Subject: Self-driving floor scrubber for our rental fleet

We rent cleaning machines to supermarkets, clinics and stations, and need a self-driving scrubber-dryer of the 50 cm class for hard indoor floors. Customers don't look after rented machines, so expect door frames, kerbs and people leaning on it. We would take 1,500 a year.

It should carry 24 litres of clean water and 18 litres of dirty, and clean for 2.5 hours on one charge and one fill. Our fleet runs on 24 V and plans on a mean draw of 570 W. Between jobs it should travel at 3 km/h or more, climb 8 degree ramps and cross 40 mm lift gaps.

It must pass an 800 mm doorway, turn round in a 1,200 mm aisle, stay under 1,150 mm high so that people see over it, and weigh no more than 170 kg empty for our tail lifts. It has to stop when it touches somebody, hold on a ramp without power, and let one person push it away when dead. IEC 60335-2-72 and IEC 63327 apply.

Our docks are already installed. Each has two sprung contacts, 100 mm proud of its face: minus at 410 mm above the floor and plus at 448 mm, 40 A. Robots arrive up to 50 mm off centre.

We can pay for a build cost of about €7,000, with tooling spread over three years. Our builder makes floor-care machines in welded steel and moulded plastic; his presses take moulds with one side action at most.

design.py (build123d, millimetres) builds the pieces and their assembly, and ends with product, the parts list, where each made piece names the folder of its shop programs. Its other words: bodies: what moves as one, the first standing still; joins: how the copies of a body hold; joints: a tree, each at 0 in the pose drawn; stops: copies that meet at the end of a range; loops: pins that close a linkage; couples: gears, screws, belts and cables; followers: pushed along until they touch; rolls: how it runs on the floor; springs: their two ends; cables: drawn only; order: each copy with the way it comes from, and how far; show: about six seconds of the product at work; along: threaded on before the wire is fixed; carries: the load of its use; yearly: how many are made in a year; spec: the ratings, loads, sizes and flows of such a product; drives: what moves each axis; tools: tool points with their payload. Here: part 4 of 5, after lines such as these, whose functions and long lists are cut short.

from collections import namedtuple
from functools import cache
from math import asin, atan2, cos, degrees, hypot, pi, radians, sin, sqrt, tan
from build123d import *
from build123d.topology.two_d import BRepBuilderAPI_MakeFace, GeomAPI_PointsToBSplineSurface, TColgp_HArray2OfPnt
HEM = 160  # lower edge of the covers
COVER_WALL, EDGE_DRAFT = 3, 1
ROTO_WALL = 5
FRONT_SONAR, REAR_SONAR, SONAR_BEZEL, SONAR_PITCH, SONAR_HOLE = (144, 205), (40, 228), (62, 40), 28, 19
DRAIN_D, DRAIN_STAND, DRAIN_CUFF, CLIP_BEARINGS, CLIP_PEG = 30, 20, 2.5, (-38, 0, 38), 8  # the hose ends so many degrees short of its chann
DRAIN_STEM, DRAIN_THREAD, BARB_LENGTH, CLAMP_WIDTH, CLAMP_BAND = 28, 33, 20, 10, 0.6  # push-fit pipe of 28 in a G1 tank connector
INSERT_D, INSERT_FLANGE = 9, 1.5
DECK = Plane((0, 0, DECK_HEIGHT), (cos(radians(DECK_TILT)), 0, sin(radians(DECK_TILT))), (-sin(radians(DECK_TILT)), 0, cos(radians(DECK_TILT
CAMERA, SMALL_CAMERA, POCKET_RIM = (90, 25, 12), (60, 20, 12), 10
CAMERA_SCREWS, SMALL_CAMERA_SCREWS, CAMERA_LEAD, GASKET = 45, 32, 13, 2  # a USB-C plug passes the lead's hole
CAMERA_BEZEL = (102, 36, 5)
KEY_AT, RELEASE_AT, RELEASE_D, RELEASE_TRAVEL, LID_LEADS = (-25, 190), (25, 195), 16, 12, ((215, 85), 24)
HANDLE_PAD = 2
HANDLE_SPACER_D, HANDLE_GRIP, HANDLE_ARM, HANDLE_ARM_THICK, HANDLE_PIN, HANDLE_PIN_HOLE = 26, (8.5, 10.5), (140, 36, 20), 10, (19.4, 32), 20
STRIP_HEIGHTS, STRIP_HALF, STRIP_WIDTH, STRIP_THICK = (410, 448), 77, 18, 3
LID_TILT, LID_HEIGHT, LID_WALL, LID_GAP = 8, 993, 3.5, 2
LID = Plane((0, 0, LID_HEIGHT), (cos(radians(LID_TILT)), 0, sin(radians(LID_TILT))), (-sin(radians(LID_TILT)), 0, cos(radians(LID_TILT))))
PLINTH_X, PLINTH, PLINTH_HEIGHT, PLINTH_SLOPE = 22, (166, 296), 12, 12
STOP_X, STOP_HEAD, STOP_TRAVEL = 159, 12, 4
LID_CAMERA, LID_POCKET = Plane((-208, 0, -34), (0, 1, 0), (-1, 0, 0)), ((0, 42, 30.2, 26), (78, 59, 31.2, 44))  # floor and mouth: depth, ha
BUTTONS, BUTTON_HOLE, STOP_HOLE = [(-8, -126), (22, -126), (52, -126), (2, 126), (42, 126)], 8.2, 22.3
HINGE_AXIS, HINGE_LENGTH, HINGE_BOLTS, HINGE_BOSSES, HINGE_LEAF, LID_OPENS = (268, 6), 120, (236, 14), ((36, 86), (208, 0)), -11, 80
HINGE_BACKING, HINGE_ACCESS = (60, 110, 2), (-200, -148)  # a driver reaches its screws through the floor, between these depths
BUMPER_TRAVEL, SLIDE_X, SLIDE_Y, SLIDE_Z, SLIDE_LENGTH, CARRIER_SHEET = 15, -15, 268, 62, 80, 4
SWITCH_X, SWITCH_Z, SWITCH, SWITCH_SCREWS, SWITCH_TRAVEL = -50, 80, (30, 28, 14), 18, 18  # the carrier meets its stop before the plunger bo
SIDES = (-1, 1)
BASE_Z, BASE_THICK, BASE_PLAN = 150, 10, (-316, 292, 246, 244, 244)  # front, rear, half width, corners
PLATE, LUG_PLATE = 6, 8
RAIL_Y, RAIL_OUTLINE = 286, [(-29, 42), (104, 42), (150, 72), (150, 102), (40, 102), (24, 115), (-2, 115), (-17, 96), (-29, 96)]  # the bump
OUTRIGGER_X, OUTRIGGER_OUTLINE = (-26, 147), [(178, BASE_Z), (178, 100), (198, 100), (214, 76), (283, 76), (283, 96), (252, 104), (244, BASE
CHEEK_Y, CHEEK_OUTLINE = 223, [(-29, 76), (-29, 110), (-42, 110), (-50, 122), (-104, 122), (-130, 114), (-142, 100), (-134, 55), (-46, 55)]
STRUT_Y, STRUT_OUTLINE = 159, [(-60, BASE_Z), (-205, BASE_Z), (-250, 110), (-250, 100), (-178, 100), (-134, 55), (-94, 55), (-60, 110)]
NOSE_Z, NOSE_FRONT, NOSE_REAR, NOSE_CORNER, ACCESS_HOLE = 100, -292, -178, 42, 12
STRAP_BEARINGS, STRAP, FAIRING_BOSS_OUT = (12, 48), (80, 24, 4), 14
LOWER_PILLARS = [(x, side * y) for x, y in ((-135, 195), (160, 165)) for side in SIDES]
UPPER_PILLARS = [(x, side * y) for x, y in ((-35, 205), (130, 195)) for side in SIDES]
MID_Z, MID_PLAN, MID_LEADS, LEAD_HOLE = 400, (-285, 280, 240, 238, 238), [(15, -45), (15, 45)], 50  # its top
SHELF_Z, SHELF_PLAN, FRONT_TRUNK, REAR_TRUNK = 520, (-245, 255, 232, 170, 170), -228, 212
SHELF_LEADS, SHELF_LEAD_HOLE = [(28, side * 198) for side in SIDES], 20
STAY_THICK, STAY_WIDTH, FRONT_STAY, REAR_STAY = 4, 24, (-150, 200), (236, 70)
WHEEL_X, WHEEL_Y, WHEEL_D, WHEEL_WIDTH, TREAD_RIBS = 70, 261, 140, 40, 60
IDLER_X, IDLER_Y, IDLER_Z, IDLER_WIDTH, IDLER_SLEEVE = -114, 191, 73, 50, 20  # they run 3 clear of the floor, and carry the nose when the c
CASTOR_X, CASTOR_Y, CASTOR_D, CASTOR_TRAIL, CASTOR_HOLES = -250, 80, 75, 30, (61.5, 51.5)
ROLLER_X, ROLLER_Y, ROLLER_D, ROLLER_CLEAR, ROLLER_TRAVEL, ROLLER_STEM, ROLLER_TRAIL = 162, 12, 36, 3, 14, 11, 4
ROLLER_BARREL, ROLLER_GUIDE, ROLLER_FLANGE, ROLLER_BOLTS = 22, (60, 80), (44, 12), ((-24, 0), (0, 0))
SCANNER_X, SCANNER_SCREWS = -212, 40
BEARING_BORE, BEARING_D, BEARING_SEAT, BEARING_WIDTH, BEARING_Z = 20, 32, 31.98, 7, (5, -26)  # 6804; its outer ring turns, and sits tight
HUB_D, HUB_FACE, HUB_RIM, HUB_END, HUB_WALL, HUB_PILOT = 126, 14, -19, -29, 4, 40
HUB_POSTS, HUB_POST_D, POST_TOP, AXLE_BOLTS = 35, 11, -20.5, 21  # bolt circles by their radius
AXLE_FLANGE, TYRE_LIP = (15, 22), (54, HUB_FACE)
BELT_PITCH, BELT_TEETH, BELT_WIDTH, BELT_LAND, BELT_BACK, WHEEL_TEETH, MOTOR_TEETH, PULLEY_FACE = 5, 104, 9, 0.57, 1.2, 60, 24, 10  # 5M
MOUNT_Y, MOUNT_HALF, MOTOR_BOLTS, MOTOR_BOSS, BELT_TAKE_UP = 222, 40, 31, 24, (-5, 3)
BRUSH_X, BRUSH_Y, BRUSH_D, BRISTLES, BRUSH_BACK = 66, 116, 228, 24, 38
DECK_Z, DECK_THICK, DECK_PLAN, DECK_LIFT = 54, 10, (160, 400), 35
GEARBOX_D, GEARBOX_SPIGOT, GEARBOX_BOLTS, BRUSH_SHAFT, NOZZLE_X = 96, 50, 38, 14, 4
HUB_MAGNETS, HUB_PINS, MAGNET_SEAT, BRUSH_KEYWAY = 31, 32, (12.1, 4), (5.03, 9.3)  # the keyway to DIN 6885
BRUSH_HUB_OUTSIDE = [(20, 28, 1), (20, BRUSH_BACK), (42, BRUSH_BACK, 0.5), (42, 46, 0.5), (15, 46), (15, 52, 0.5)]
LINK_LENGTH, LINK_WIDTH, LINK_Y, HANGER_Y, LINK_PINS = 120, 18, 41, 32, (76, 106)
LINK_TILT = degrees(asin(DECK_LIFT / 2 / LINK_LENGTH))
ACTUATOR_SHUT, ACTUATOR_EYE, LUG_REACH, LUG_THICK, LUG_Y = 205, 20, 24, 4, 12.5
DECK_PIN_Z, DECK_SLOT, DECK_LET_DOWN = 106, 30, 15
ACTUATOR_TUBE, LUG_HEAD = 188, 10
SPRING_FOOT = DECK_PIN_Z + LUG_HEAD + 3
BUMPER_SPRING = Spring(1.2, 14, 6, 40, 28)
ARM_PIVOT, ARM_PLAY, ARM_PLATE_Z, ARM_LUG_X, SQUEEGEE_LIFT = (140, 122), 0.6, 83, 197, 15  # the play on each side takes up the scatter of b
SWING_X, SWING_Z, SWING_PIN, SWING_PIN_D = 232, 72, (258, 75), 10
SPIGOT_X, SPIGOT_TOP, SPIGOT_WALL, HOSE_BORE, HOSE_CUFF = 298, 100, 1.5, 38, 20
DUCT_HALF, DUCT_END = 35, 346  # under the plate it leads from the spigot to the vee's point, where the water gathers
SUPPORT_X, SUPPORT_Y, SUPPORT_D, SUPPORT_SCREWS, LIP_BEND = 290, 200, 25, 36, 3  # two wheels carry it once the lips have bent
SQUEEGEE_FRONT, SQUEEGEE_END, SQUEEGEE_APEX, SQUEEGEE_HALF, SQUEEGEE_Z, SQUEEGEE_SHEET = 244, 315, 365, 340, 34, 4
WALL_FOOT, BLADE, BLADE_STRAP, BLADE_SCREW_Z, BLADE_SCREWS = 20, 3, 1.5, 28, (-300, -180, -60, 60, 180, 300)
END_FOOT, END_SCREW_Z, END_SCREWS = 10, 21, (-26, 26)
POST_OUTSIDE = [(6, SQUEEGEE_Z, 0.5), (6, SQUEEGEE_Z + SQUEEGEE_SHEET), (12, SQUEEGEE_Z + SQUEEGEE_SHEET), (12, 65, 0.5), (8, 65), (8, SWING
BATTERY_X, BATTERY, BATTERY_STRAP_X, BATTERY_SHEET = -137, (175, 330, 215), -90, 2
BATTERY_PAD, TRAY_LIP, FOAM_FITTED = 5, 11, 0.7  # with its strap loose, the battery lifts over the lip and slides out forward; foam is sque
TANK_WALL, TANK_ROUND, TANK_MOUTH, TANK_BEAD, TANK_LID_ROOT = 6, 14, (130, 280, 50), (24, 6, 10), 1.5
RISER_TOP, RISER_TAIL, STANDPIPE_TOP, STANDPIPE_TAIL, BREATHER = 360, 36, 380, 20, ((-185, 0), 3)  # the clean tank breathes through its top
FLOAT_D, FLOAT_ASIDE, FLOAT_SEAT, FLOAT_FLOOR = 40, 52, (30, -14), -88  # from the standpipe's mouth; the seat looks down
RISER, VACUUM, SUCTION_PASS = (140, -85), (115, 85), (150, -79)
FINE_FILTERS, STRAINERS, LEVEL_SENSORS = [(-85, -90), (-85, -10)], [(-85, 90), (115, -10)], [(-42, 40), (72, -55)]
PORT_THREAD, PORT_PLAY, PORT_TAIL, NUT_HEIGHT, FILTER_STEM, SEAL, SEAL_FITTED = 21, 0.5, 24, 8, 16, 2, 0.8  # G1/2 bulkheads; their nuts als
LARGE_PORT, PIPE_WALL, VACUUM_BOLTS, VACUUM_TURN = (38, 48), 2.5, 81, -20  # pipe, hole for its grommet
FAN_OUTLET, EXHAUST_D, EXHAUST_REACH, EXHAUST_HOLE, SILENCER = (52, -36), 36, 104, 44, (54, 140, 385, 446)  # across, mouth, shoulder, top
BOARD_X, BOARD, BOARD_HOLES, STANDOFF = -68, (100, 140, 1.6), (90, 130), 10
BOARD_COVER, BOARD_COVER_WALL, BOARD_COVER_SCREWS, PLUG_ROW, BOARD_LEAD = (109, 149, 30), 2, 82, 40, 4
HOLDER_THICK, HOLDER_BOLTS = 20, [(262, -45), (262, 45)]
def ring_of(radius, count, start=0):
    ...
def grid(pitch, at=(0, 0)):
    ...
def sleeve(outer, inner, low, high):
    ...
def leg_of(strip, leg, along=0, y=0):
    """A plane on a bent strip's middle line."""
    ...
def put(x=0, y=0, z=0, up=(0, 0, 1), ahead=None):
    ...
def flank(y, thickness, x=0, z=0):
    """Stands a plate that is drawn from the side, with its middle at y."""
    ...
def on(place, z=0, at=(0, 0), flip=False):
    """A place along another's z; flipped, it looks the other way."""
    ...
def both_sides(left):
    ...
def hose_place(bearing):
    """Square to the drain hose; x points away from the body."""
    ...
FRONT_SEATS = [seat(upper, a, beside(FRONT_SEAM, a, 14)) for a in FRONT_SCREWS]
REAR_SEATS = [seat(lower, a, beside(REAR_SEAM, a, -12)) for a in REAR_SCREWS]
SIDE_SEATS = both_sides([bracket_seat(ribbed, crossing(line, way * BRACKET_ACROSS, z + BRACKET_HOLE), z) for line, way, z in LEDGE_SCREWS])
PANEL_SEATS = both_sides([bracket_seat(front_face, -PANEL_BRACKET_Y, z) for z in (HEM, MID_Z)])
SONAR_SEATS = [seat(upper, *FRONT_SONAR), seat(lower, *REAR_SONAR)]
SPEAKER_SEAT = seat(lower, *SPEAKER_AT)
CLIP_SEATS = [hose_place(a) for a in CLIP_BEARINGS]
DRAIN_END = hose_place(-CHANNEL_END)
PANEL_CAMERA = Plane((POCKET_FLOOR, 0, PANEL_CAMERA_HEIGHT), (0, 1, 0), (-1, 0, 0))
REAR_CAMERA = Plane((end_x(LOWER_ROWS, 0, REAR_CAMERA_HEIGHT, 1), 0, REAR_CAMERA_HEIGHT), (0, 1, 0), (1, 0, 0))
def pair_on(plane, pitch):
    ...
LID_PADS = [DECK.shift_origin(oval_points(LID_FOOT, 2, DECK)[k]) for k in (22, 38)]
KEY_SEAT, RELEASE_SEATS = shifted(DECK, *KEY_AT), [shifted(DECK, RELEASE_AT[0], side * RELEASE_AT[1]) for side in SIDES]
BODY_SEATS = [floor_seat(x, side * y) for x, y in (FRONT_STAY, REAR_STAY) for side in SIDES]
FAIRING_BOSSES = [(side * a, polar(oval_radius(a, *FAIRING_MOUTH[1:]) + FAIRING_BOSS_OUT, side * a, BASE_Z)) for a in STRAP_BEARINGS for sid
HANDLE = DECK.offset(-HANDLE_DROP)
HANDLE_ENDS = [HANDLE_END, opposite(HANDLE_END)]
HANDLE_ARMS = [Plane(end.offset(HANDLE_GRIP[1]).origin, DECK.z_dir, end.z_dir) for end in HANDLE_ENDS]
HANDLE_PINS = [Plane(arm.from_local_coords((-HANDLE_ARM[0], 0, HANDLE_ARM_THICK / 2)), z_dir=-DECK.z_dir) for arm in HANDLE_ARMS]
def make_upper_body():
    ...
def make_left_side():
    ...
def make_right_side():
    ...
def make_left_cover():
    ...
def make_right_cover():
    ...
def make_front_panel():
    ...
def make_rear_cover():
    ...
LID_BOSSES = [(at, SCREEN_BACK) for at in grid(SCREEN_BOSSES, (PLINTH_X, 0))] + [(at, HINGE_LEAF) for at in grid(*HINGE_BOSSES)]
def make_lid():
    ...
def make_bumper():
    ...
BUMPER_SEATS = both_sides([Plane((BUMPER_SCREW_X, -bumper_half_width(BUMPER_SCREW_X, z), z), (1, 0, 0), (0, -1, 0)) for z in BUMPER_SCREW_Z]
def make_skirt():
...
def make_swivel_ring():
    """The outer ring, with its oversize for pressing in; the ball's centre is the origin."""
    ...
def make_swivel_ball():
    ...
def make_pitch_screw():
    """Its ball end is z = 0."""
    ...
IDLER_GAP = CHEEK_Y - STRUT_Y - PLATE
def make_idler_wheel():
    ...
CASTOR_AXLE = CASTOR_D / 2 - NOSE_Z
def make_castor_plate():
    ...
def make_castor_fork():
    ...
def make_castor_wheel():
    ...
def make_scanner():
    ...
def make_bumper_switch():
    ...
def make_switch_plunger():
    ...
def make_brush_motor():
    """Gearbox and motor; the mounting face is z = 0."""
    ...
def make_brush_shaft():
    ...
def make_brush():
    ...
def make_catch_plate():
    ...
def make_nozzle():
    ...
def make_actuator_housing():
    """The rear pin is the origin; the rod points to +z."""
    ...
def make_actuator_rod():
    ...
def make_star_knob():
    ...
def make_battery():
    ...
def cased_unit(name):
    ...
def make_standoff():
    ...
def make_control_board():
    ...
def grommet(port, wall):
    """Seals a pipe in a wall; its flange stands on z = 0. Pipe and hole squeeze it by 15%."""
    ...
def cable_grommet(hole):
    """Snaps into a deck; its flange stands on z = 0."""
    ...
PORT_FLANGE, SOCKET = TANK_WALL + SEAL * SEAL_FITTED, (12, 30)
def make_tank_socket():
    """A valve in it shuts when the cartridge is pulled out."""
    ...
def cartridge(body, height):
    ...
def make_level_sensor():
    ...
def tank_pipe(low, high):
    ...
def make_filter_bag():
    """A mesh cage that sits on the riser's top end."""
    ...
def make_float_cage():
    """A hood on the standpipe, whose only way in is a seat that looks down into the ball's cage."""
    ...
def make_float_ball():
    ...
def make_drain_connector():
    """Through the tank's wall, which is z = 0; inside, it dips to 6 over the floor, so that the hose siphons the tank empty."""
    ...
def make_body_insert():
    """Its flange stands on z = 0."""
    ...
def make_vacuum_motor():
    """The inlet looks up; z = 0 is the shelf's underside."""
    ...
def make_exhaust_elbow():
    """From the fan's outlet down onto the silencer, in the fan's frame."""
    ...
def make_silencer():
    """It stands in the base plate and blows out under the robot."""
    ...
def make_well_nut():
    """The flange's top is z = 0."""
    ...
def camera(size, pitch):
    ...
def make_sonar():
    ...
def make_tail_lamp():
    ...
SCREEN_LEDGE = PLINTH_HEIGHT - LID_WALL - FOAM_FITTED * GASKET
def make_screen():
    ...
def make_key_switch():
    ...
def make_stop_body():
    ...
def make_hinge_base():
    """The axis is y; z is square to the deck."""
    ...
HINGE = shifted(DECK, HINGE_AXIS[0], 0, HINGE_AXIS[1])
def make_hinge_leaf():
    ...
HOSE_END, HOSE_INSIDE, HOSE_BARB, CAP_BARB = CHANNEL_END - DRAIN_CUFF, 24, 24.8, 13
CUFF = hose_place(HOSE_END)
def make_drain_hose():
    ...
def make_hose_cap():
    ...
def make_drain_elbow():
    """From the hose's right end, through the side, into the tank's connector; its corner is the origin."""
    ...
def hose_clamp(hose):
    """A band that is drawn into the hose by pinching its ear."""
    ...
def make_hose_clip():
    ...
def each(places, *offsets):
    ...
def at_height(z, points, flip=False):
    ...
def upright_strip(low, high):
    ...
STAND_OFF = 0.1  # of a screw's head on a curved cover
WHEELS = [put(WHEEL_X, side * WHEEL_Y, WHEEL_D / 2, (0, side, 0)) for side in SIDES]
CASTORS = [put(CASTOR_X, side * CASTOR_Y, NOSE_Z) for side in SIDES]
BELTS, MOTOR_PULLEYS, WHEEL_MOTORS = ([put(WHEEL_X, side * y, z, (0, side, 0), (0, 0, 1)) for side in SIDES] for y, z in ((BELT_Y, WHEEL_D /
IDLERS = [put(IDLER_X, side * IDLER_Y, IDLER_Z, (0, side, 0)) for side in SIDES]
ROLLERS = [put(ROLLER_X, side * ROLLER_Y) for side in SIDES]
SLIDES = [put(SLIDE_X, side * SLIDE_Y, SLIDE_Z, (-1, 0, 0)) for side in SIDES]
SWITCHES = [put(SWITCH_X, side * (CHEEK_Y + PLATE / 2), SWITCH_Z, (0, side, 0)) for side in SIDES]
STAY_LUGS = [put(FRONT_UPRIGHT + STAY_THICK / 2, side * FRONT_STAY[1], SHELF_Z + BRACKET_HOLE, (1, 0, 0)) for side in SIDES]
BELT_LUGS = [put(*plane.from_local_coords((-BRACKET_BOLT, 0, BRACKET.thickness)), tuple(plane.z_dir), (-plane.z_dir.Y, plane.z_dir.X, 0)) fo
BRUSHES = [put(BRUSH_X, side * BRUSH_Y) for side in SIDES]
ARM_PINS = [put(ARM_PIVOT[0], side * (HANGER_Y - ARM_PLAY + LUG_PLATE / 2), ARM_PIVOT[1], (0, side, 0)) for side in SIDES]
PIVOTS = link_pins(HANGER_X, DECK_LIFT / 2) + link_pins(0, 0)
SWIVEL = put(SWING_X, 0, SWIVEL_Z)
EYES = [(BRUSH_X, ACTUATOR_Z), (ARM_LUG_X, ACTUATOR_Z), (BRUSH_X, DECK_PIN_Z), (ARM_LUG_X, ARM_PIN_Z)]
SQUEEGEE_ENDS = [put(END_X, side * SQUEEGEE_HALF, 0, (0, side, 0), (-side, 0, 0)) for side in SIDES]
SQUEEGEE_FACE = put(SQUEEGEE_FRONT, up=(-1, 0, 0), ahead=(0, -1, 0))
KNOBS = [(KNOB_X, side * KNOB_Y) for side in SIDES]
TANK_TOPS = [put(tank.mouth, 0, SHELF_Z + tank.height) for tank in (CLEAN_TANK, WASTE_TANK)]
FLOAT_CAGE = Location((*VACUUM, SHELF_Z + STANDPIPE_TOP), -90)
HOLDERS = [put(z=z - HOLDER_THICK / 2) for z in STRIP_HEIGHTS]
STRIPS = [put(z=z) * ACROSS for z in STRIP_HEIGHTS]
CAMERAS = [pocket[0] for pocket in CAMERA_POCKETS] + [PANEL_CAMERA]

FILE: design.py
SMALL_CAMERAS = [(Plane(LID.location * LID_CAMERA.location), LID_WALL), (REAR_CAMERA.offset(-HOOD_DEPTH), 2)]
COVER_SEATS, BEZELS = both_sides(FRONT_SEATS + REAR_SEATS), both_sides(SONAR_SEATS)
LEDGE_SEATS = SIDE_SEATS + PANEL_SEATS
HERE = [Location()]

PLACES = {
    "Base plate": [put(z=BASE_Z)],
    "Outrigger": [put(x - side * PLATE / 2, up=(side, 0, 0), ahead=(0, side, 0)) for side in SIDES for x in OUTRIGGER_X],
    "Side rail": [flank(side * RAIL_Y, PLATE) for side in SIDES],
    "Wheel cheek": [flank(side * CHEEK_Y, PLATE) for side in SIDES],
    "Nose strut": [flank(side * STRUT_Y, PLATE) for side in SIDES],
    "Nose plate": [put(z=NOSE_Z)],
    "Link hanger": [flank(side * HANGER_Y, LUG_PLATE) for side in SIDES],
    "Arm hanger": [flank(side * (HANGER_Y - ARM_PLAY), LUG_PLATE) for side in SIDES],
    "Fairing strap": [Location(at - Vector(0, 0, STRAP[2]), -a) for a, at in FAIRING_BOSSES],
    "Lower pillar": at_height(HEM, LOWER_PILLARS),
    "Battery tray": [put(BATTERY_X, 0, HEM)],
    "Motor mount": [flank(side * (MOUNT_Y + PLATE / 2), PLATE, WHEEL_X, MOTOR_Z) for side in SIDES],
    "Bumper lug": [put(SLIDE_X, side * SLIDE_Y, SLIDE_Z, (1, 0, 0), (0, 0, side)) for side in SIDES],
    "Screw lug": BELT_LUGS + STAY_LUGS,
    "Mid deck": [put(z=MID_Z - PLATE)],
    "Upper pillar": at_height(MID_Z, UPPER_PILLARS),
    "Actuator lug": [flank(side * LUG_Y, LUG_THICK, x, z) * Location((0, 0, 0), 180) for x, z in EYES[:2] for side in SIDES],
    "Tank shelf": [put(z=SHELF_Z - PLATE)],
    "Pillar screw": at_height(MID_Z, LOWER_PILLARS) + at_height(SHELF_Z, UPPER_PILLARS),
    "Cover bracket": BRACKETS,
    "Bracket screw": BRACKET_BOLTS,
    # Wheel drives
    **{name: WHEELS for name in ("Axle", "Hub shell", "Tyre")},
    **{name: each(WHEELS, *(put(z=z) for z in BEARING_Z)) for name in ("Bearing inner ring", "Bearing outer ring")},
    "Circlip": each(WHEELS, put(z=BEARING_Z[1] - 1.25)),
    "Axle screw": each(WHEELS, *at_height(AXLE_FLANGE[1] + PLATE, ring_of(AXLE_BOLTS, 4, 45))),
    "Wheel pulley": BELTS,
    "Wheel pulley screw": each(BELTS, *at_height(PULLEY_FACE / 2 - HUB_WALL, ring_of(HUB_POSTS, 4), True)),
    "Drive belt": BELTS,
    "Wheel motor": WHEEL_MOTORS,
    "Motor shaft": WHEEL_MOTORS,
    "Motor washer": each(WHEEL_MOTORS, *at_height(PLATE, ring_of(MOTOR_BOLTS, 4))),
    "Motor screw": each(WHEEL_MOTORS, *at_height(PLATE + 1, ring_of(MOTOR_BOLTS, 4))),
    "Motor pulley": MOTOR_PULLEYS,
    "Motor pulley washer": [on(place, PULLEY_FACE / 2 + 1) for place in MOTOR_PULLEYS],
    "Motor pulley screw": [on(place, PULLEY_FACE / 2 + 2.2) for place in MOTOR_PULLEYS],
    # Front wheels, castors and rear rollers
    "Idler wheel": IDLERS,
    "Idler sleeve": IDLERS,
    "Idler bolt": [put(IDLER_X, side * (CHEEK_Y + PLATE / 2), IDLER_Z, (0, side, 0)) for side in SIDES],
    "Idler nut": [put(IDLER_X, side * (STRUT_Y - PLATE / 2), IDLER_Z, (0, -side, 0)) for side in SIDES],
    "Castor plate": CASTORS,
    "Castor fork": CASTORS,
    "Castor wheel": each(CASTORS, put(CASTOR_TRAIL, 0, CASTOR_AXLE, (0, 1, 0))),
    "Castor screw": at_height(NOSE_Z - 2.5, CASTOR_BOLTS, True),
    "Castor nut": at_height(NOSE_Z + PLATE, CASTOR_BOLTS),
    "Roller housing": ROLLERS,
    "Roller fork": ROLLERS,
    "Roller": each(ROLLERS, put(ROLLER_TRAIL, 0, ROLLER_Z, (0, 1, 0))),
    "Roller screw": at_height(HEM, ROLLER_SCREWS),
    "Laser scanner": [put(SCANNER_X, 0, NOSE_Z + PLATE)],
    "Scanner screw": at_height(NOSE_Z, SCANNER_BOLTS, True),
    # The bumper's slides
    "Bumper carrier": [put(z=SLIDE_Z, up=(0, side, 0)) for side in SIDES],
    "Slide screw": SLIDES,
    "Slide bush": each(SLIDES, put(z=SLIDE_LENGTH - 1), on(Location(), BUMPER_SPRING.fitted + 1, flip=True)),
    "Bumper spring": SLIDES,
    "Bumper switch": SWITCHES,
    "Switch plunger": SWITCHES,
    "Switch screw": each(SWITCHES, *at_height(SWITCH[2], SWITCH_BOLTS)),
    # Brush deck and its lift
    "Brush deck": [put(z=DECK_Z)],
    "Deck lug": [flank(side * HANGER_Y, LUG_PLATE) for side in SIDES],
    "Float lug": [flank(side * LUG_Y, LUG_THICK, *EYES[2]) for side in SIDES],
    "Link": [flank(side * LINK_Y, LUG_PLATE, 0, z) * Location((0, 0, 0), -LINK_TILT) for side in SIDES for z in LINK_PINS],
    "Pivot screw": PIVOTS,
    "Arm screw": ARM_PINS,
    "Pivot bush": [on(place, 1, flip=True) for place in PIVOTS] + [on(place, 1 + ARM_PLAY, flip=True) for place in ARM_PINS],
    "Brush motor": each(BRUSHES, put(z=DECK_TOP)),
    "Brush shaft": each(BRUSHES, put(z=DECK_TOP)),
    "Gearbox screw": at_height(DECK_Z, GEARBOX_SCREWS, True),
    "Splash guard": BRUSHES,
    "Guard screw": at_height(DECK_Z - COVER_WALL, GUARD_BOLTS, True),
    "Brush hub": BRUSHES,
    "Brush magnet": each(BRUSHES, *at_height(BRUSH_BACK, ring_of(HUB_MAGNETS, 3))),
    "Drive pin": each(BRUSHES, *at_height(BRUSH_BACK - 8, ring_of(HUB_PINS, 3, 60))),
    "Brush hub washer": each(BRUSHES, put(z=BRUSH_HUB_OUTSIDE[0][1] - 1.2)),
    "Brush hub screw": [on(place, BRUSH_HUB_OUTSIDE[0][1] - 1.2, flip=True) for place in BRUSHES],
    "Brush": BRUSHES,
    "Catch plate": BRUSHES,
    "Water nozzle": [put(NOZZLE_X, side * BRUSH_Y, DECK_TOP) for side in SIDES],
    "Actuator housing": [put(x, 0, z, (0, 0, -1)) for x, z in EYES[:2]],
    "Actuator rod": [put(x, 0, z, (0, 0, -1)) for x, z in EYES[2:]],
    "Deck spring": [put(BRUSH_X, 0, SPRING_FOOT)],
    "Spring seat": [put(BRUSH_X, 0, DECK_PIN_Z + LUG_HEAD)],
    "Eye screw": [put(x, -15, z, (0, 1, 0)) for x, z in EYES],
    "Eye nut": [put(x, -15, z, (0, -1, 0)) for x, z in EYES],
    # Squeegee
    "Arm plate": [put(z=ARM_PLATE_Z)],
    "Arm side": [flank(side * LINK_Y, LUG_PLATE) for side in SIDES],
    "Swing plate": [put(z=SWING_Z)],
    "Arm lug": [flank(side * LUG_Y, LUG_THICK, *EYES[3]) for side in SIDES],
    "Swing stop": at_height(SWING_Z, SWING_PINS),
    "Swivel ring": [SWIVEL],
    "Swivel ball": [SWIVEL],
    "Swivel shim": [put(SWING_X, 0, SWING_TOP)],
    "Swing screw": [put(SWING_X, 0, SWING_TOP)],
    "Pitch screw": at_height(SWING_TOP, PITCH_BOLTS),
    "Pitch nut": at_height(ARM_TOP, PITCH_BOLTS),
    "Star knob": at_height(SWING_TOP, KNOBS),
    "Squeegee plate": [put(z=SQUEEGEE_Z)],
    "Front wall": [on(SQUEEGEE_FACE, -SQUEEGEE_SHEET)],
    "Front blade": [SQUEEGEE_FACE],
    "Front strap": [on(SQUEEGEE_FACE, BLADE)],
    "Rear wall": [upright_strip(WALL_FOOT, SQUEEGEE_Z)],
    "Rear blade": [upright_strip(0, SQUEEGEE_TOP)],
    "Rear strap": [upright_strip(WALL_FOOT, SQUEEGEE_TOP)],
    "Blade screw": [on(SQUEEGEE_FACE, BLADE + BLADE_STRAP, (y, BLADE_SCREW_Z)) for y in BLADE_SCREWS]
    + [upright_strip(WALL_FOOT, SQUEEGEE_TOP) * on(leg_of(REAR_STRAP, *hole[:3]), BLADE_STRAP / 2) for hole in REAR_STRAP.holes],
    "End wall": [on(place, -SQUEEGEE_SHEET) for place in SQUEEGEE_ENDS],
    "End seal": SQUEEGEE_ENDS,
    "End cap": [on(place, BLADE) for place in SQUEEGEE_ENDS],
    "End screw": [on(place, BLADE + BLADE_STRAP, (x, END_SCREW_Z)) for place in SQUEEGEE_ENDS for x in END_SCREWS],
    "Suction spigot": [put(SPIGOT_X)],
    "Suction duct": [Location(((DUCT_START + DUCT_END) / 2, 0, 0), 90)],
    "Support fork": at_height(SQUEEGEE_Z, SUPPORTS),
    "Support wheel": each(at_height(SQUEEGEE_Z, SUPPORTS), put(z=SUPPORT_AXLE, up=(0, 1, 0))),
    "Support screw": at_height(SQUEEGEE_Z - 1.5, SUPPORT_BOLTS, True),
    "Hose cuff": [put(SPIGOT_X, 0, SPIGOT_TOP - HOSE_CUFF), put(*RISER, SHELF_Z - RISER_TAIL)],
    "Squeegee post": at_height(0, KNOBS),
    "Post washer": at_height(POST_OUTSIDE[-2][1], KNOBS) + at_height(SWING_Z - 2, KNOBS),
    "Squeegee cover": HERE,
    # Battery and electrics
    "Battery": [put(BATTERY_X, 0, HEM + BATTERY_SHEET)],
    "Battery strap": [Location((BATTERY_STRAP_X, 0, HEM), 90)],
    "Battery pad": [put(BATTERY_STRAP_X, 0, HEM + HOOP_TOP - BATTERY_SHEET / 2 - BATTERY_PAD)],
    "Battery screw": at_height(HEM + BATTERY_SHEET, HOOP_BOLTS),
    **{name: [place] for name, place in UNIT_PLACES.items()},
    "Unit screw": UNIT_BOLTS,
    "Cable grommet": at_height(MID_Z, MID_LEADS),
    "Standoff": at_height(MID_Z, grid(BOARD_HOLES, (BOARD_X, 0))),
    "Control board": [put(BOARD_X, 0, MID_Z + STANDOFF)],
    "Board screw": at_height(MID_Z + STANDOFF + BOARD[2], grid(BOARD_HOLES, (BOARD_X, 0))),
    "Board cover": [put(BOARD_X, 0, MID_Z)],
    "Lead seal": [put(BOARD_X + side * PLUG_ROW, 0, MID_Z + BOARD_COVER[2]) for side in SIDES],
    "Board cover screw": at_height(MID_Z + BOARD_COVER_WALL, COVER_BOLTS),
    "Contact holder": HOLDERS,
    "Holder spacer": at_height(MID_Z + HOLDER_THICK, HOLDER_BOLTS),
    "Holder washer": at_height(STRIP_HEIGHTS[1] + HOLDER_THICK / 2, HOLDER_BOLTS),
    "Holder screw": at_height(STRIP_HEIGHTS[1] + HOLDER_THICK / 2 + 1.2, HOLDER_BOLTS),
    "Charging strip": STRIPS,
    "Strip lug": [plane.location for plane in STRIP_LUGS],
    "Strip screw": each(STRIPS, *(on(plane, -0.1) for plane in CONTACT_SCREWS)),
    # Tanks
    "Clean tank": [put(z=SHELF_Z)],
    "Recovery tank": [put(z=SHELF_Z)],
    "Tank gasket": TANK_TOPS,
    "Tank lid": each(TANK_TOPS, put(z=3)),
    "Tank socket": at_height(SHELF_Z, FINE_FILTERS + STRAINERS),
    "Tank seal": at_height(SHELF_Z + TANK_WALL, SMALL_PORTS),
    "Tank nut": at_height(SHELF_Z - PLATE, SMALL_PORTS, True),
    "Drain connector": [DRAIN_PORT.location],
    "Drain seal": [on(DRAIN_PORT, -TANK_WALL, flip=True)],
    "Drain nut": [DRAIN_PORT.location],
    "Shelf grommet": at_height(SHELF_Z, SHELF_LEADS),
    "Large grommet": at_height(SHELF_Z, LARGE_PORTS, True),
    "Coarse filter": at_height(SHELF_Z, FINE_FILTERS[:1]),
    "Fine filter": at_height(SHELF_Z, FINE_FILTERS[1:]),
    "Strainer": at_height(SHELF_Z, STRAINERS),
    "Level sensor": at_height(SHELF_Z, LEVEL_SENSORS),
    "Suction riser": at_height(SHELF_Z, [RISER]),
    "Standpipe": at_height(SHELF_Z, [VACUUM]),
    "Filter bag": at_height(SHELF_Z + RISER_TOP, [RISER]),
    "Float cage": [FLOAT_CAGE],
    "Float ball": [on(FLOAT_CAGE, FLOAT_FLOOR + FLOAT_D / 2, (FLOAT_ASIDE, 0))],
    "Vacuum motor": [FAN],
    "Vacuum gasket": at_height(SHELF_Z - PLATE - 10, [VACUUM]),
    "Vacuum screw": at_height(SHELF_Z - PLATE - 14.5, VACUUM_LEGS, True),
    "Exhaust elbow": [FAN],
    "Exhaust clamp": [FAN * put(72, *FAN_OUTLET, (1, 0, 0)), put(*EXHAUST, SILENCER[3] - BARB_LENGTH + 4)],
    "Silencer": [put(*EXHAUST)],
    "Silencer grommet": [put(*EXHAUST, HEM)],
    # Upper body, handle and lid
    "Upper body": [DECK.location],
    "Front stay": [put(y=side * FRONT_STAY[1]) for side in SIDES],
    "Rear stay": [put(y=side * REAR_STAY[1]) for side in SIDES],
    "Stay screw": at_height(SHELF_Z + STAY_THICK, STAY_FEET),
    "Lug screw": [on(place, -STAY_THICK, flip=True) for place in STAY_LUGS],
    "Body insert": [plane.location for plane in BODY_SEATS],
    "Body screw": [on(plane, INSERT_FLANGE + STAY_THICK) for plane in BODY_SEATS],
    "Handle": [HANDLE.location],
    "Grip": [HANDLE.location],
    "Handle plug": [end.location for end in HANDLE_ENDS],
    "Handle pad": [on(end, z) for z in (0, HANDLE_GRIP[0] - HANDLE_PAD) for end in HANDLE_ENDS],
    "Handle spacer": [end.location for end in HANDLE_ENDS],
    "Handle arm": [arm.location for arm in HANDLE_ARMS],
    "Handle pin": [pin.location for pin in HANDLE_PINS],
    "Handle screw": [on(arm, HANDLE_ARM_THICK) for arm in HANDLE_ARMS],
    "Camera gasket": [plane.location for plane in CAMERAS],
    "Depth camera": [on(plane, FOAM_FITTED * GASKET) for plane in CAMERAS],
    "Camera bezel": [on(plane, CAMERA[2] - CAMERA_BEZEL[2]) for plane in CAMERAS[:-1]],
    "Camera screw": [on(p, -ROTO_WALL, flip=True) for plane in CAMERAS[:-1] for p in pair_on(plane, CAMERA_SCREWS)],
    "Panel camera screw": [on(p, -COVER_WALL - STAND_OFF, flip=True) for p in pair_on(PANEL_CAMERA, CAMERA_SCREWS)],
    "Small camera": [plane.location for plane, _ in SMALL_CAMERAS],
    "Small camera screw": [on(p, -wall, flip=True) for plane, wall in SMALL_CAMERAS for p in pair_on(plane, SMALL_CAMERA_SCREWS)],
    "Key switch": [KEY_SEAT.location],
    "Key switch nut": [on(KEY_SEAT, -ROTO_WALL, flip=True)],
    "Release guide": [plane.location for plane in RELEASE_SEATS],
    "Release knob": [plane.location for plane in RELEASE_SEATS],
    "Release nut": [on(plane, -ROTO_WALL, flip=True) for plane in RELEASE_SEATS],
    "Lid": [LID.location],
    "Hinge base": [HINGE.location],
    "Hinge leaf": [HINGE.location],
    "Hinge backing": [on(DECK, -ROTO_WALL - HINGE_BACKING[2], (HINGE_BOLTS[0], 0))],
    "Hinge screw": [on(DECK, -ROTO_WALL - HINGE_BACKING[2], (HINGE_BOLTS[0], side * HINGE_BOLTS[1]), True) for side in SIDES],
    "Lid screw": [on(LID, z - 3, at, True) for at, z in LID_BOSSES],
    "Lid pad": [plane.location for plane in LID_PADS],
    "Touch screen": [on(LID, at=(PLINTH_X, 0))],
    "Screen gasket": [on(LID, SCREEN_LEDGE, (PLINTH_X, 0))],
    "Push button": [on(LID, PLINTH_HEIGHT, at) for at in BUTTONS],
    "Button nut": [on(LID, PLINTH_HEIGHT - LID_WALL - 2, at) for at in BUTTONS],
    **{name: [on(LID, at=(STOP_X, 0))] for name in ("Stop button body", "Stop button head", "Stop button plate")},
    "Stop button nut": [on(LID, -LID_WALL - 6, (STOP_X, 0))],
    # Covers and what they carry
    **{name: HERE for name in ("Left side", "Right side", "Front panel", "Rear cover", "Left cover", "Right cover", "Tail lamp", "Drain hose", "Bumper", "Skirt", "Fairing")},
    "Bracket nut": [on(plane, -COVER_WALL) for plane in LEDGE_SEATS],
    "Side screw": [on(plane, STAND_OFF) for plane in LEDGE_SEATS],
    "Cover nut": [on(plane, -COVER_WALL) for plane in COVER_SEATS],
    "Cover screw": [on(plane, STAND_OFF) for plane in COVER_SEATS],
    "Sonar bezel": [plane.location for plane in BEZELS],
    "Sonar": [p.location for plane in BEZELS for p in pair_on(plane, SONAR_PITCH)],
    "Speaker grille": [SPEAKER_SEAT.location],
    "Speaker": [on(SPEAKER_SEAT, -COVER_WALL, flip=True)],
    "Camera hood": [REAR_CAMERA.location],
    "Hose cap": [CUFF.location],
    "Hose clamp": [on(CUFF, -2, flip=True), on(hose_place(-HOSE_END), 2)],
    "Drain elbow": [Location(DRAIN_END.origin)],
    "Hose clip": [plane.location for plane in CLIP_SEATS],
    "Bumper buffer": [put(plane.origin.X, plane.z_dir.Y * (RAIL_Y + PLATE / 2), plane.origin.Z, tuple(plane.z_dir)) for plane in BUMPER_SEATS],
    "Bumper screw": [on(plane, 0.25) for plane in BUMPER_SEATS],
    "Fairing screw": [on(Location(at), -STRAP[2], flip=True) for _, at in FAIRING_BOSSES],
}


def placed(name, piece):
    return [place * piece for place in PLACES[name]]


if __name__ == "__main__":
    assembly = Compound(children=[
        *placed("Base plate", make_base_plate()),  # Base plate
        *placed("Outrigger", make_outrigger()),  # Outrigger
        *placed("Side rail", make_side_rail()),  # Side rail
        *placed("Wheel cheek", make_wheel_cheek()),  # Wheel cheek
        *placed("Nose strut", make_nose_strut()),  # Nose strut
        *placed("Nose plate", make_nose_plate()),  # Nose plate

        *placed("Link hanger", make_link_hanger()),  # Link hanger
        *placed("Arm hanger", make_arm_hanger()),  # Arm hanger
        *placed("Fairing strap", make_fairing_strap()),  # Fairing strap
        *placed("Lower pillar", make_lower_pillar()),  # Lower pillar
        *placed("Battery tray", make_battery_tray()),  # Battery tray
        *placed("Motor mount", make_motor_mount()),  # Motor mount
        *placed("Bumper lug", make_bumper_lug()),  # Bumper lug
        *placed("Screw lug", make_screw_lug()),  # Screw lug
        *placed("Mid deck", make_mid_deck()),  # Mid deck
        *placed("Upper pillar", make_upper_pillar()),  # Upper pillar
        *placed("Actuator lug", make_actuator_lug()),  # Actuator lug
        *placed("Tank shelf", make_tank_shelf()),  # Tank shelf
        *placed("Pillar screw", screw("Pillar screw")),  # Pillar screw
        *placed("Cover bracket", make_cover_bracket()),  # Cover bracket
        *placed("Bracket screw", screw("Bracket screw")),  # Bracket screw
        *placed("Axle", make_axle()),  # Axle
        *placed("Hub shell", make_hub_shell()),  # Hub shell
        *placed("Tyre", make_tyre()),  # Tyre
        *placed("Bearing inner ring", sleeve(23.8, BEARING_BORE, 0, BEARING_WIDTH)),  # Bearing inner ring
        *placed("Bearing outer ring", sleeve(BEARING_D, 23.9, 0, BEARING_WIDTH)),  # Bearing outer ring
        *placed("Circlip", make_circlip()),  # Circlip
        *placed("Axle screw", screw("Axle screw")),  # Axle screw
        *placed("Wheel pulley", make_wheel_pulley()),  # Wheel pulley
        *placed("Wheel pulley screw", screw("Wheel pulley screw")),  # Wheel pulley screw
        *placed("Drive belt", make_drive_belt()),  # Drive belt
        *placed("Wheel motor", make_wheel_motor()),  # Wheel motor
        *placed("Motor shaft", make_motor_shaft()),  # Motor shaft
        *placed("Motor washer", sleeve(10, 5.3, 0, 1)),  # Motor washer
        *placed("Motor screw", screw("Motor screw")),  # Motor screw
        *placed("Motor pulley", make_motor_pulley()),  # Motor pulley
        *placed("Motor pulley washer", sleeve(20, 5.3, 0, 1.2)),  # Motor pulley washer
        *placed("Motor pulley screw", screw("Motor pulley screw")),  # Motor pulley screw
        *placed("Idler wheel", make_idler_wheel()),  # Idler wheel
        *placed("Idler sleeve", sleeve(IDLER_SLEEVE, 12.2, -IDLER_GAP / 2, IDLER_GAP / 2)),  # Idler sleeve
        *placed("Idler bolt", screw("Idler bolt")),  # Idler bolt
        *placed("Idler nut", lock_nut(12, 18)),  # Idler nut
        *placed("Castor plate", make_castor_plate()),  # Castor plate
        *placed("Castor fork", make_castor_fork()),  # Castor fork
        *placed("Castor wheel", make_castor_wheel()),  # Castor wheel
        *placed("Castor screw", screw("Castor screw")),  # Castor screw
        *placed("Castor nut", lock_nut(8, 13)),  # Castor nut
        *placed("Roller housing", make_roller_housing()),  # Roller housing
        *placed("Roller fork", make_roller_fork()),  # Roller fork
        *placed("Roller", small_wheel(ROLLER_D, 7, 6)),  # Roller
        *placed("Roller screw", screw("Roller screw")),  # Roller screw
        *placed("Laser scanner", make_scanner()),  # Laser scanner
        *placed("Scanner screw", screw("Scanner screw")),  # Scanner screw
        *placed("Bumper carrier", make_bumper_carrier()),  # Bumper carrier
        *placed("Slide screw", shoulder_screw(10, SLIDE_LENGTH, 8, 13, 16)),  # Slide screw
        *placed("Slide bush", flanged_bush(CARRIER_SHEET + 1)),  # Slide bush
        *placed("Bumper spring", make_bumper_spring()),  # Bumper spring
        *placed("Bumper switch", make_bumper_switch()),  # Bumper switch
        *placed("Switch plunger", make_switch_plunger()),  # Switch plunger
        *placed("Switch screw", screw("Switch screw")),  # Switch screw
        *placed("Brush deck", make_brush_deck()),  # Brush deck
        *placed("Deck lug", make_deck_lug()),  # Deck lug
        *placed("Float lug", make_float_lug()),  # Float lug
        *placed("Link", make_link()),  # Link
        *placed("Pivot screw", shoulder_screw(10, 10.2, 8, 13, 16)),  # Pivot screw
        *placed("Arm screw", shoulder_screw(10, 12.2, 8, 13, 16)),  # Arm screw
        *placed("Pivot bush", flanged_bush(LUG_PLATE + 2)),  # Pivot bush
        *placed("Brush motor", make_brush_motor()),  # Brush motor
        *placed("Brush shaft", make_brush_shaft()),  # Brush shaft
        *placed("Gearbox screw", screw("Gearbox screw")),  # Gearbox screw
        *placed("Splash guard", make_splash_guard()),  # Splash guard
        *placed("Guard screw", screw("Guard screw")),  # Guard screw
        *placed("Brush hub", make_brush_hub()),  # Brush hub
        *placed("Brush magnet", round_part([(6, 0), (6, 4)])),  # Brush magnet
        *placed("Drive pin", grooved_pin(6, 16)),  # Drive pin
        *placed("Brush hub washer", sleeve(20, 5.3, 0, 1.2)),  # Brush hub washer
        *placed("Brush hub screw", screw("Brush hub screw")),  # Brush hub screw
        *placed("Brush", make_brush()),  # Brush
        *placed("Catch plate", make_catch_plate()),  # Catch plate
        *placed("Water nozzle", make_nozzle()),  # Water nozzle
        *placed("Actuator housing", make_actuator_housing()),  # Actuator housing
        *placed("Actuator rod", make_actuator_rod()),  # Actuator rod
        *placed("Deck spring", make_deck_spring()),  # Deck spring
        *placed("Spring seat", sleeve(37, 21, 0, 3)),  # Spring seat
        *placed("Eye screw", shoulder_screw(6, 30, 5, 9.5, 10)),  # Eye screw
        *placed("Eye nut", lock_nut(5, 8)),  # Eye nut
        *placed("Arm plate", make_arm_plate()),  # Arm plate
        *placed("Arm side", make_arm_side()),  # Arm side
        *placed("Swing plate", make_swing_plate()),  # Swing plate
        *placed("Arm lug", make_arm_lug()),  # Arm lug
        *placed("Swing stop", grooved_pin(SWING_PIN_D, 20)),  # Swing stop
        *placed("Swivel ring", make_swivel_ring()),  # Swivel ring
        *placed("Swivel ball", make_swivel_ball()),  # Swivel ball
        *placed("Swivel shim", sleeve(16, 10.1, 0, ARM_PLATE_Z - SWING_TOP)),  # Swivel shim
        *placed("Swing screw", shoulder_screw(10, 12.2, 8, 13, 16)),  # Swing screw
        *placed("Pitch screw", make_pitch_screw()),  # Pitch screw
        *placed("Pitch nut", flat_nut(6, 10, 3)),  # Pitch nut
        *placed("Star knob", make_star_knob()),  # Star knob
        *placed("Squeegee plate", make_squeegee_plate()),  # Squeegee plate
        *placed("Front wall", make_front_wall()),  # Front wall
        *placed("Front blade", make_front_blade()),  # Front blade
        *placed("Front strap", make_front_strap()),  # Front strap
        *placed("Rear wall", make_rear_wall()),  # Rear wall
        *placed("Rear blade", make_rear_blade()),  # Rear blade
        *placed("Rear strap", make_rear_strap()),  # Rear strap
        *placed("Blade screw", screw("Blade screw")),  # Blade screw
        *placed("End wall", make_end_wall()),  # End wall
        *placed("End seal", make_end_seal()),  # End seal
        *placed("End cap", make_end_cap()),  # End cap
        *placed("End screw", screw("End screw")),  # End screw
        *placed("Suction spigot", make_suction_spigot()),  # Suction spigot
        *placed("Suction duct", make_suction_duct()),  # Suction duct
        *placed("Support fork", make_support_fork()),  # Support fork
        *placed("Support wheel", small_wheel(SUPPORT_D, 6.5, 5)),  # Support wheel
        *placed("Support screw", screw("Support screw")),  # Support screw
        *placed("Hose cuff", sleeve(HOSE_BORE + 8, HOSE_BORE - 1.2, 0, HOSE_CUFF)),  # Hose cuff
        *placed("Squeegee post", make_squeegee_post()),  # Squeegee post
        *placed("Post washer", sleeve(28, 16, 0, 2)),  # Post washer
        *placed("Squeegee cover", make_squeegee_cover()),  # Squeegee cover
        *placed("Battery", make_battery()),  # Battery
        *placed("Battery strap", make_battery_strap()),  # Battery strap
        *placed("Battery pad", make_battery_pad()),  # Battery pad
        *placed("Battery screw", screw("Battery screw")),  # Battery screw
        *placed("Computer", cased_unit("Computer")),  # Computer
        *placed("Wheel driver", cased_unit("Wheel driver")),  # Wheel driver
        *placed("Cleaning driver", cased_unit("Cleaning driver")),  # Cleaning driver
        *placed("Converter", cased_unit("Converter")),  # Converter
        *placed("Contactor", cased_unit("Contactor")),  # Contactor
        *placed("Fuse box", cased_unit("Fuse box")),  # Fuse box
        *placed("Dosing pump", cased_unit("Dosing pump")),  # Dosing pump
        *placed("Filter pump", cased_unit("Filter pump")),  # Filter pump
        *placed("Water valve", cased_unit("Water valve")),  # Water valve
        *placed("Dump valve", cased_unit("Dump valve")),  # Dump valve
        *placed("Unit screw", screw("Unit screw")),  # Unit screw
        *placed("Cable grommet", cable_grommet(LEAD_HOLE)),  # Cable grommet
        *placed("Standoff", make_standoff()),  # Standoff
        *placed("Control board", make_control_board()),  # Control board
        *placed("Board screw", screw("Board screw")),  # Board screw
        *placed("Board cover", make_board_cover()),  # Board cover
        *placed("Lead seal", make_lead_seal()),  # Lead seal
        *placed("Board cover screw", screw("Board cover screw")),  # Board cover screw
        *placed("Contact holder", make_contact_holder()),  # Contact holder
        *placed("Holder spacer", sleeve(14, 5.3, 0, STRIP_HEIGHTS[1] - STRIP_HEIGHTS[0] - HOLDER_THICK)),  # Holder spacer
        *placed("Holder washer", sleeve(15, 5.3, 0, 1.2)),  # Holder washer
        *placed("Holder screw", screw("Holder screw")),  # Holder screw
        *placed("Charging strip", make_charging_strip()),  # Charging strip
        *placed("Strip lug", make_strip_lug()),  # Strip lug
        *placed("Strip screw", screw("Strip screw")),  # Strip screw
        *placed("Clean tank", make_clean_tank()),  # Clean tank
        *placed("Recovery tank", make_recovery_tank()),  # Recovery tank
        *placed("Tank gasket", make_tank_gasket()),  # Tank gasket
        *placed("Tank lid", make_tank_lid()),  # Tank lid
        *placed("Tank socket", make_tank_socket()),  # Tank socket
        *placed("Tank seal", sleeve(36, PORT_THREAD, 0, SEAL)),  # Tank seal
        *placed("Tank nut", flat_nut(PORT_THREAD, 30, NUT_HEIGHT)),  # Tank nut
        *placed("Drain connector", make_drain_connector()),  # Drain connector
        *placed("Drain seal", sleeve(44, DRAIN_THREAD, 0, SEAL)),  # Drain seal
        *placed("Drain nut", flat_nut(DRAIN_THREAD, 41, NUT_HEIGHT)),  # Drain nut
        *placed("Shelf grommet", cable_grommet(SHELF_LEAD_HOLE)),  # Shelf grommet
        *placed("Large grommet", grommet(LARGE_PORT, TANK_WALL)),  # Large grommet
        *placed("Coarse filter", cartridge(64, 270)),  # Coarse filter
        *placed("Fine filter", cartridge(64, 270)),  # Fine filter
        *placed("Strainer", cartridge(56, 190)),  # Strainer
        *placed("Level sensor", make_level_sensor()),  # Level sensor
        *placed("Suction riser", tank_pipe(-RISER_TAIL, RISER_TOP)),  # Suction riser
        *placed("Standpipe", tank_pipe(-STANDPIPE_TAIL, STANDPIPE_TOP)),  # Standpipe
        *placed("Filter bag", make_filter_bag()),  # Filter bag
        *placed("Float cage", make_float_cage()),  # Float cage
        *placed("Float ball", make_float_ball()),  # Float ball
        *placed("Vacuum motor", make_vacuum_motor()),  # Vacuum motor
        *placed("Vacuum gasket", make_vacuum_gasket()),  # Vacuum gasket
        *placed("Vacuum screw", screw("Vacuum screw")),  # Vacuum screw
        *placed("Exhaust elbow", make_exhaust_elbow()),  # Exhaust elbow
        *placed("Exhaust clamp", hose_clamp(EXHAUST_D + 6)),  # Exhaust clamp
        *placed("Silencer", make_silencer()),  # Silencer
        *placed("Silencer grommet", grommet((EXHAUST_D, EXHAUST_HOLE), BASE_THICK)),  # Silencer grommet
        *placed("Upper body", make_upper_body()),  # Upper body
        *placed("Front stay", make_front_stay()),  # Front stay
        *placed("Rear stay", make_rear_stay()),  # Rear stay
        *placed("Stay screw", screw("Stay screw")),  # Stay screw
        *placed("Lug screw", screw("Lug screw")),  # Lug screw
        *placed("Body insert", make_body_insert()),  # Body insert
        *placed("Body screw", screw("Body screw")),  # Body screw
        *placed("Handle", make_handle()),  # Handle
        *placed("Grip", make_grip()),  # Grip
        *placed("Handle plug", make_handle_plug()),  # Handle plug
        *placed("Handle pad", make_handle_pad()),  # Handle pad
        *placed("Handle spacer", make_handle_spacer()),  # Handle spacer
        *placed("Handle arm", make_handle_arm()),  # Handle arm
        *placed("Handle pin", make_handle_pin()),  # Handle pin
        *placed("Handle screw", screw("Handle screw")),  # Handle screw
        *placed("Camera gasket", make_camera_gasket()),  # Camera gasket
        *placed("Depth camera", camera(CAMERA, CAMERA_SCREWS)),  # Depth camera
        *placed("Camera bezel", make_camera_bezel()),  # Camera bezel
        *placed("Camera screw", screw("Camera screw")),  # Camera screw
        *placed("Panel camera screw", screw("Panel camera screw")),  # Panel camera screw
        *placed("Small camera", camera(SMALL_CAMERA, SMALL_CAMERA_SCREWS)),  # Small camera
        *placed("Small camera screw", screw("Small camera screw")),  # Small camera screw
        *placed("Key switch", make_key_switch()),  # Key switch
        *placed("Key switch nut", sleeve(29, 22, 0, 6)),  # Key switch nut
        *placed("Release guide", make_release_guide()),  # Release guide
        *placed("Release knob", make_release_knob()),  # Release knob
        *placed("Release nut", flat_nut(RELEASE_D, 22, 4)),  # Release nut
        *placed("Lid", make_lid()),  # Lid
        *placed("Hinge base", make_hinge_base()),  # Hinge base
        *placed("Hinge leaf", make_hinge_leaf()),  # Hinge leaf
        *placed("Hinge backing", make_hinge_backing()),  # Hinge backing
        *placed("Hinge screw", screw("Hinge screw")),  # Hinge screw
        *placed("Lid screw", screw("Lid screw")),  # Lid screw
        *placed("Lid pad", round_part([(2, -7, 0.5), (2, 0), (4, 0), (4, LID_GAP, 0.4)])),  # Lid pad
        *placed("Touch screen", make_screen()),  # Touch screen
        *placed("Screen gasket", make_screen_gasket()),  # Screen gasket
        *placed("Push button", round_part([(4, -16, 0.5), (4, 0), (6, 0), (6, 1.5, 0.8)])),  # Push button
        *placed("Button nut", flat_nut(8, 10, 2)),  # Button nut
        *placed("Stop button body", make_stop_body()),  # Stop button body
        *placed("Stop button head", round_part([(8, 3), (8, STOP_HEAD), (20, STOP_HEAD, 1), (20, STOP_HEAD + 6, 3)])),  # Stop button head
        *placed("Stop button plate", sleeve(74, STOP_HOLE, 0, 1)),  # Stop button plate
        *placed("Stop button nut", sleeve(29, 22, 0, 6)),  # Stop button nut
        *placed("Left side", make_left_side()),  # Left side
        *placed("Right side", make_right_side()),  # Right side
        *placed("Front panel", make_front_panel()),  # Front panel
        *placed("Rear cover", make_rear_cover()),  # Rear cover
        *placed("Left cover", make_left_cover()),  # Left cover
        *placed("Right cover", make_right_cover()),  # Right cover
        *placed("Tail lamp", make_tail_lamp()),  # Tail lamp
        *placed("Drain hose", make_drain_hose()),  # Drain hose
        *placed("Bumper", make_bumper()),  # Bumper
        *placed("Skirt", make_skirt()),  # Skirt
        *placed("Fairing", make_fairing()),  # Fairing
        *placed("Bracket nut", make_well_nut()),  # Bracket nut
        *placed("Side screw", screw("Side screw")),  # Side screw
        *placed("Cover nut", make_well_nut()),  # Cover nut
        *placed("Cover screw", screw("Cover screw")),  # Cover screw
        *placed("Sonar bezel", make_sonar_bezel()),  # Sonar bezel
        *placed("Sonar", make_sonar()),  # Sonar
        *placed("Speaker grille", make_speaker_grille()),  # Speaker grille
        *placed("Speaker", round_part([(14, 0), (14, 2), (8, 3), (8, 5)])),  # Speaker
        *placed("Camera hood", make_camera_hood()),  # Camera hood
        *placed("Hose cap", make_hose_cap()),  # Hose cap
        *placed("Hose clamp", hose_clamp(DRAIN_D)),  # Hose clamp
        *placed("Drain elbow", make_drain_elbow()),  # Drain elbow
        *placed("Hose clip", make_hose_clip()),  # Hose clip
        *placed("Bumper buffer", sleeve(16, 5.3, 0, 7)),  # Bumper buffer
        *placed("Bumper screw", screw("Bumper screw")),  # Bumper screw
        *placed("Fairing screw", screw("Fairing screw")),  # Fairing screw
    ])  # fmt: skip


# ---- The product

NAVY, DARK, LIGHT, BLACK = "#39445c plastic", "#4a4a4a plastic", "#c4c4c4 plastic", "black plastic"
STEEL, STAINLESS, ALUMINIUM = "mild steel S235", "stainless steel 304", "aluminium 6061-T6"
FRAME = ["Base plate", "Outrigger", "Side rail", "Wheel cheek", "Nose strut", "Nose plate", "Link hanger", "Arm hanger", "Fairing strap", "Lower pillar", "Battery tray", "Motor mount", "Bumper lug", "Screw lug"]
MADE = [  # material, finish, pieces
    (STEEL, "zinc steel", [*FRAME, "Mid deck", "Upper pillar", "Actuator lug", "Tank shelf", "Cover bracket", "Front stay", "Rear stay", "Battery strap", "Bumper carrier", "Link", "Arm plate", "Arm side", "Arm lug", "Swing plate", "Handle spacer", "Handle arm", "Handle pin", "Hinge backing"]),
    (STEEL, "dark grey paint", ["Brush deck", "Deck lug", "Float lug"]),
    (STEEL, "#c4c4c4 paint", ["Handle", "Handle plug"]),
    ("steel C45", "zinc steel", ["Axle"]),
    (STAINLESS, "stainless steel", ["Squeegee plate", "Front wall", "Front strap", "Rear wall", "Rear strap", "End wall", "End cap", "Suction spigot", "Suction duct", "Squeegee post", "Deck spring", "Bumper spring"]),
    (ALUMINIUM, "aluminium", ["Brush hub"]),
    ("aluminium A380", "aluminium", ["Hub shell"]),
    ("copper", "copper", ["Charging strip"]),
    ("acetal (POM)", BLACK, ["Contact holder"]),
    ("HDPE", LIGHT, ["Upper body", "Clean tank", "Recovery tank"]),
    ("ABS", NAVY, ["Left side", "Right side", "Left cover", "Right cover", "Front panel", "Rear cover", "Sonar bezel", "Speaker grille"]),
    ("ABS", DARK, ["Lid", "Bumper", "Fairing", "Squeegee cover", "Camera hood", "Tank lid", "Splash guard", "Board cover"]),
    ("TPU", "#3c3c3c plastic", ["Tyre"]),
    ("rubber EPDM", DARK, ["Skirt", "Handle pad"]),
    ("rubber EPDM", BLACK, ["Camera bezel", "Lead seal"]),
    ("rubber NR", "#a5562a plastic", ["End seal"]),
    ("rubber NR", "#3c3c3c plastic", ["Front blade", "Rear blade"]),
    ("foam", BLACK, ["Tank gasket", "Vacuum gasket", "Camera gasket", "Screen gasket", "Battery pad"]),
    ("FR4", "green", ["Control board"]),
]


def thread(d, pitch, at, start, stop, male=False):
    return {"male": male, "d": d, "pitch": pitch, "from": [*at, start], "to": [*at, stop]}


def bought(name, material, finish, grams, threads=(), **more):
    return {"bought": name, "material": material, "finish": finish, "grams": grams, **({"threads": list(threads)} if threads else {}), **more}


WHEEL_MOTOR = "brushless right-angle gear motor 24 V 200 W, 8.75:1, 343 rpm, with encoder and a spring-applied disc brake of 0.6 N m with hand release"
ROLLER = "sprung anti-tip roller 36 mm, 14 mm travel, 180 N preload, 4 N/mm, 80 kg"
SUPPORT = "fixed castor 25 mm, stainless, polyurethane tread, 15 kg"
LIMIT_SWITCH = "sealed plunger limit switch, 1 NC, 24 V 2 A, trips at 2 mm, 18 mm travel, with spring return"
SWIVEL_BEARING = "flanged spherical plain bearing 10 x 19 x 9, stainless with PTFE liner"
FLOAT = "float shut-off for a 38 mm standpipe, with 40 mm ball"
RELEASE = "pull knob with twist lock for a Bowden cable, 12 mm travel"
CASTOR = "swivel plate castor 75 mm, polyurethane tread, 100 high, 80 kg"
GEARMOTOR = "sealed DC gear motor 24 V 150 W, planetary gearbox 11:1, 270 rpm, 5 N m"
ACTUATOR = "self-locking linear actuator 24 V 36 W with Hall feedback and two adjustable end switches, 1500 N, 6 mm/s, 100 mm travel"
DISC = "disc brush 9 inch, nylon bristles, with water rim and steel catch plate"
STOP = "low-profile emergency stop switch for a 22 mm hole, flat 40 mm mushroom, metal bezel, 2 NC"
TORQUE_HINGE = "torque hinge 120 long, 7 N m, with stop at 80 degrees"
WELL_NUT = bought("rubber well nut M4, flange 12 x 4", "rubber EPDM", BLACK, 2, [thread(4, 0.7, (0, 0), -15, -8)])
PENNY_WASHER = bought("penny washer 5.3 x 20 x 1.2", "stainless steel", "stainless steel", 2.7)
FIXING_RING = bought("fixing ring M22x1.5", "PA6", "grey plastic", 4, [thread(22, 1.5, (0, 0), 0, 6)])
PORT_PITCH, DRAIN_PITCH = 1.814, 2.309  # G1/2, G1
BULKHEAD_THREAD = [thread(PORT_THREAD, PORT_PITCH, (0, 0), PORT_FLANGE, -18, True)]
BRIGHT_SCREWS = ("Cover screw", "Bumper screw", "Blade screw", "End screw", "Support screw", "Guard screw")
BOUGHT = {
    **{name: {"bought": f"{standard} {'' if standard == 'TAPPING' else 'M'}{d}x{length}", **({"finish": "stainless steel"} if name in BRIGHT_SCREWS else {})} for name, (standard, d, length) in SCREWS.items()},
    "Idler nut": {"bought": "ISO7040 M12"},
    "Castor nut": {"bought": "ISO7040 M8"},
    "Spring seat": {"bought": "ISO7089 M20"},
    "Eye nut": {"bought": "ISO7040 M5"},
    "Pitch nut": {"bought": "ISO4035 M6", "finish": "stainless steel"},
    "Motor washer": {"bought": "ISO7089 M5"},
    "Bearing inner ring": {"bought": "BEARING 6804"},
    "Bearing outer ring": {"bought": "BEARING 6804"},
    "Brush magnet": {"bought": "MAGNET 12x4"},
    "Drive pin": bought("grooved pin 6 x 16, ISO 8740, stainless", "stainless steel", "stainless steel", 3.5),
    "Swing stop": bought("grooved pin 10 x 20, ISO 8740, stainless", "stainless steel", "stainless steel", 12),
    "Wheel motor": bought(WHEEL_MOTOR, "aluminium and steel", "black paint", 3300, [thread(5, 0.8, at, -12, 0) for at in ring_of(MOTOR_BOLTS, 4)]),
    "Motor shaft": bought(WHEEL_MOTOR, "steel", "steel", 130, [thread(5, 0.8, (0, 0), *(BELT_Y - MOUNT_Y + PULLEY_FACE / 2 + 0.5 - z for z in (14, 0)))]),
    "Drive belt": bought("timing belt 520-5M-9, rubber with carbon cords, 500 N", "rubber CR", BLACK, 16),
    "Wheel pulley": bought("timing pulley 60-5M-9, bore 40, four holes on 70", "aluminium", "aluminium", 75),
    "Motor pulley": bought("flanged timing pulley 24-5M-9, bore 14 with keyway", "steel", "blackened steel", 85),
    "Motor pulley washer": PENNY_WASHER,
    "Circlip": bought("shaft circlip DIN 471 20 x 1.2, groove 19 x 1.3", "spring steel", "blackened steel", 1.3, flexible=True),
    "Idler wheel": bought("ribbed solid wheel 140 x 50, bore 20, roller bearing, 120 kg", "polyurethane on cast iron", "#3c3c3c plastic", 1500),
    "Idler sleeve": bought("hardened axle tube 20 x 12.2 x 58", "steel", "zinc steel", 90),
    "Roller housing": bought(ROLLER, "zinc steel", "black paint", 300, [thread(6, 1, at, BASE_Z - ROLLER_FLANGE[1], BASE_Z) for at in ROLLER_BOLTS]),
    "Roller fork": bought(ROLLER, "zinc steel", "black paint", 65),
    "Roller": bought(ROLLER, "polyurethane", BLACK, 17),
    "Support fork": bought(SUPPORT, "stainless steel", "stainless steel", 22),
    "Support wheel": bought(SUPPORT, "polyurethane", "grey", 7),
    "Castor plate": bought(CASTOR, "zinc steel", "zinc steel", 153),
    "Castor fork": bought(CASTOR, "zinc steel", "zinc steel", 194),
    "Castor wheel": bought(CASTOR, "polyurethane", "grey", 87),
    "Laser scanner": bought("2D laser scanner 12 V 4 W, 25 m, Ethernet", "aluminium", BLACK, 230, [thread(4, 0.7, (0, y), 0, 8) for _, y in SCANNER_BOLTS]),
    "Bumper switch": bought(LIMIT_SWITCH, "zinc", "zinc steel", 55),
    "Switch plunger": bought(LIMIT_SWITCH, "stainless steel", "stainless steel", 12),
    "Slide screw": bought("shoulder screw 10 x 80, M8, ISO 7379, stainless", "stainless steel", "stainless steel", 63, [thread(8, 1.25, (0, 0), 0, -13, True)]),
    "Slide bush": bought("flanged plain bush 10 x 12 x 5, flange 18, plastic", "filled pa6 with solid lubricant", "dark grey plastic", 0.5),
    "Swing screw": bought("shoulder screw 10 x 12, M8, ISO 7379, stainless", "stainless steel", "stainless steel", 22, [thread(8, 1.25, (0, 0), 0, -13, True)]),
    "Swivel ring": bought(SWIVEL_BEARING, "stainless steel", "stainless steel", 7),
    "Swivel ball": bought(SWIVEL_BEARING, "stainless steel", "chrome", 7),
    "Swivel shim": bought("spacer washer 10 x 16 x 3", "stainless steel", "stainless steel", 3),
    "Pitch screw": bought("ball-ended thrust screw M6 x 20, stainless", "stainless steel", "stainless steel", 3.5, [thread(6, 1, (0, 0), 20, 1.5, True)]),
    "Pivot screw": bought("shoulder screw 10 x 10, M8, ISO 7379, 12.9", "alloy steel 12.9", "blackened steel", 20.4, [thread(8, 1.25, (0, 0), 0, -13, True)]),
    "Arm screw": bought("shoulder screw 10 x 12, M8, ISO 7379, 12.9", "alloy steel 12.9", "blackened steel", 21.6, [thread(8, 1.25, (0, 0), 0, -13, True)]),
    "Eye screw": bought("shoulder screw 6 x 30, M5, ISO 7379, 12.9", "alloy steel 12.9", "blackened steel", 10, [thread(5, 0.8, (0, 0), 0, -9.5, True)]),
    "Pivot bush": bought("flanged plain bush 10 x 12 x 10, flange 18, plastic", "filled pa6 with solid lubricant", "dark grey plastic", 0.7),
    "Brush motor": bought(GEARMOTOR, "steel and aluminium", "black paint", 5600, [thread(6, 1, at, 0, 14) for at in ring_of(GEARBOX_BOLTS, 4, 45)]),
    "Brush shaft": bought(GEARMOTOR, "steel", "steel", 160, [thread(5, 0.8, (0, 0), -35.5, -21.5)]),
    "Brush hub washer": PENNY_WASHER,
    "Brush": bought(DISC, "PP and nylon", "#303030 plastic", 780),
    "Catch plate": bought(DISC, "steel", "zinc steel", 65),
    "Water nozzle": bought("hose nipple M8 for tube 5 x 7", "brass", "brass", 9, [thread(8, 1.25, (0, 0), 0, -9, True)]),
    "Actuator housing": bought(ACTUATOR, "aluminium and zinc", "aluminium", 740),
    "Actuator rod": bought(ACTUATOR, "stainless steel", "chrome", 270),
    "Star knob": bought("star knob 40, M8x20 stud, DIN 6336", "pa6, glass-filled", BLACK, 30, [thread(8, 1.25, (0, 0), 0, -20, True)]),
    "Post washer": bought("rubber washer 16 x 28 x 2", "rubber EPDM", BLACK, 1),
    "Battery": bought("LiFePO4 battery pack 24 V 80 Ah in a steel case, with BMS protection, thermistor and 60 A fuse", "steel", "black paint", 23000),
    "Computer": bought("fanless navigation computer 12 V 35 W with radio modem, IP65", "aluminium", "dark grey paint", 1500),
    "Wheel driver": bought("two-channel brushless servo drive 24 V, 2 x 25 A peak, CAN, brake outputs, safe torque off, inrush limiter, IP65", "aluminium", "aluminium", 620),
    "Cleaning driver": bought("eight-channel DC motor drive 24 V, 50 A, CAN, IP65", "aluminium", "aluminium", 620),
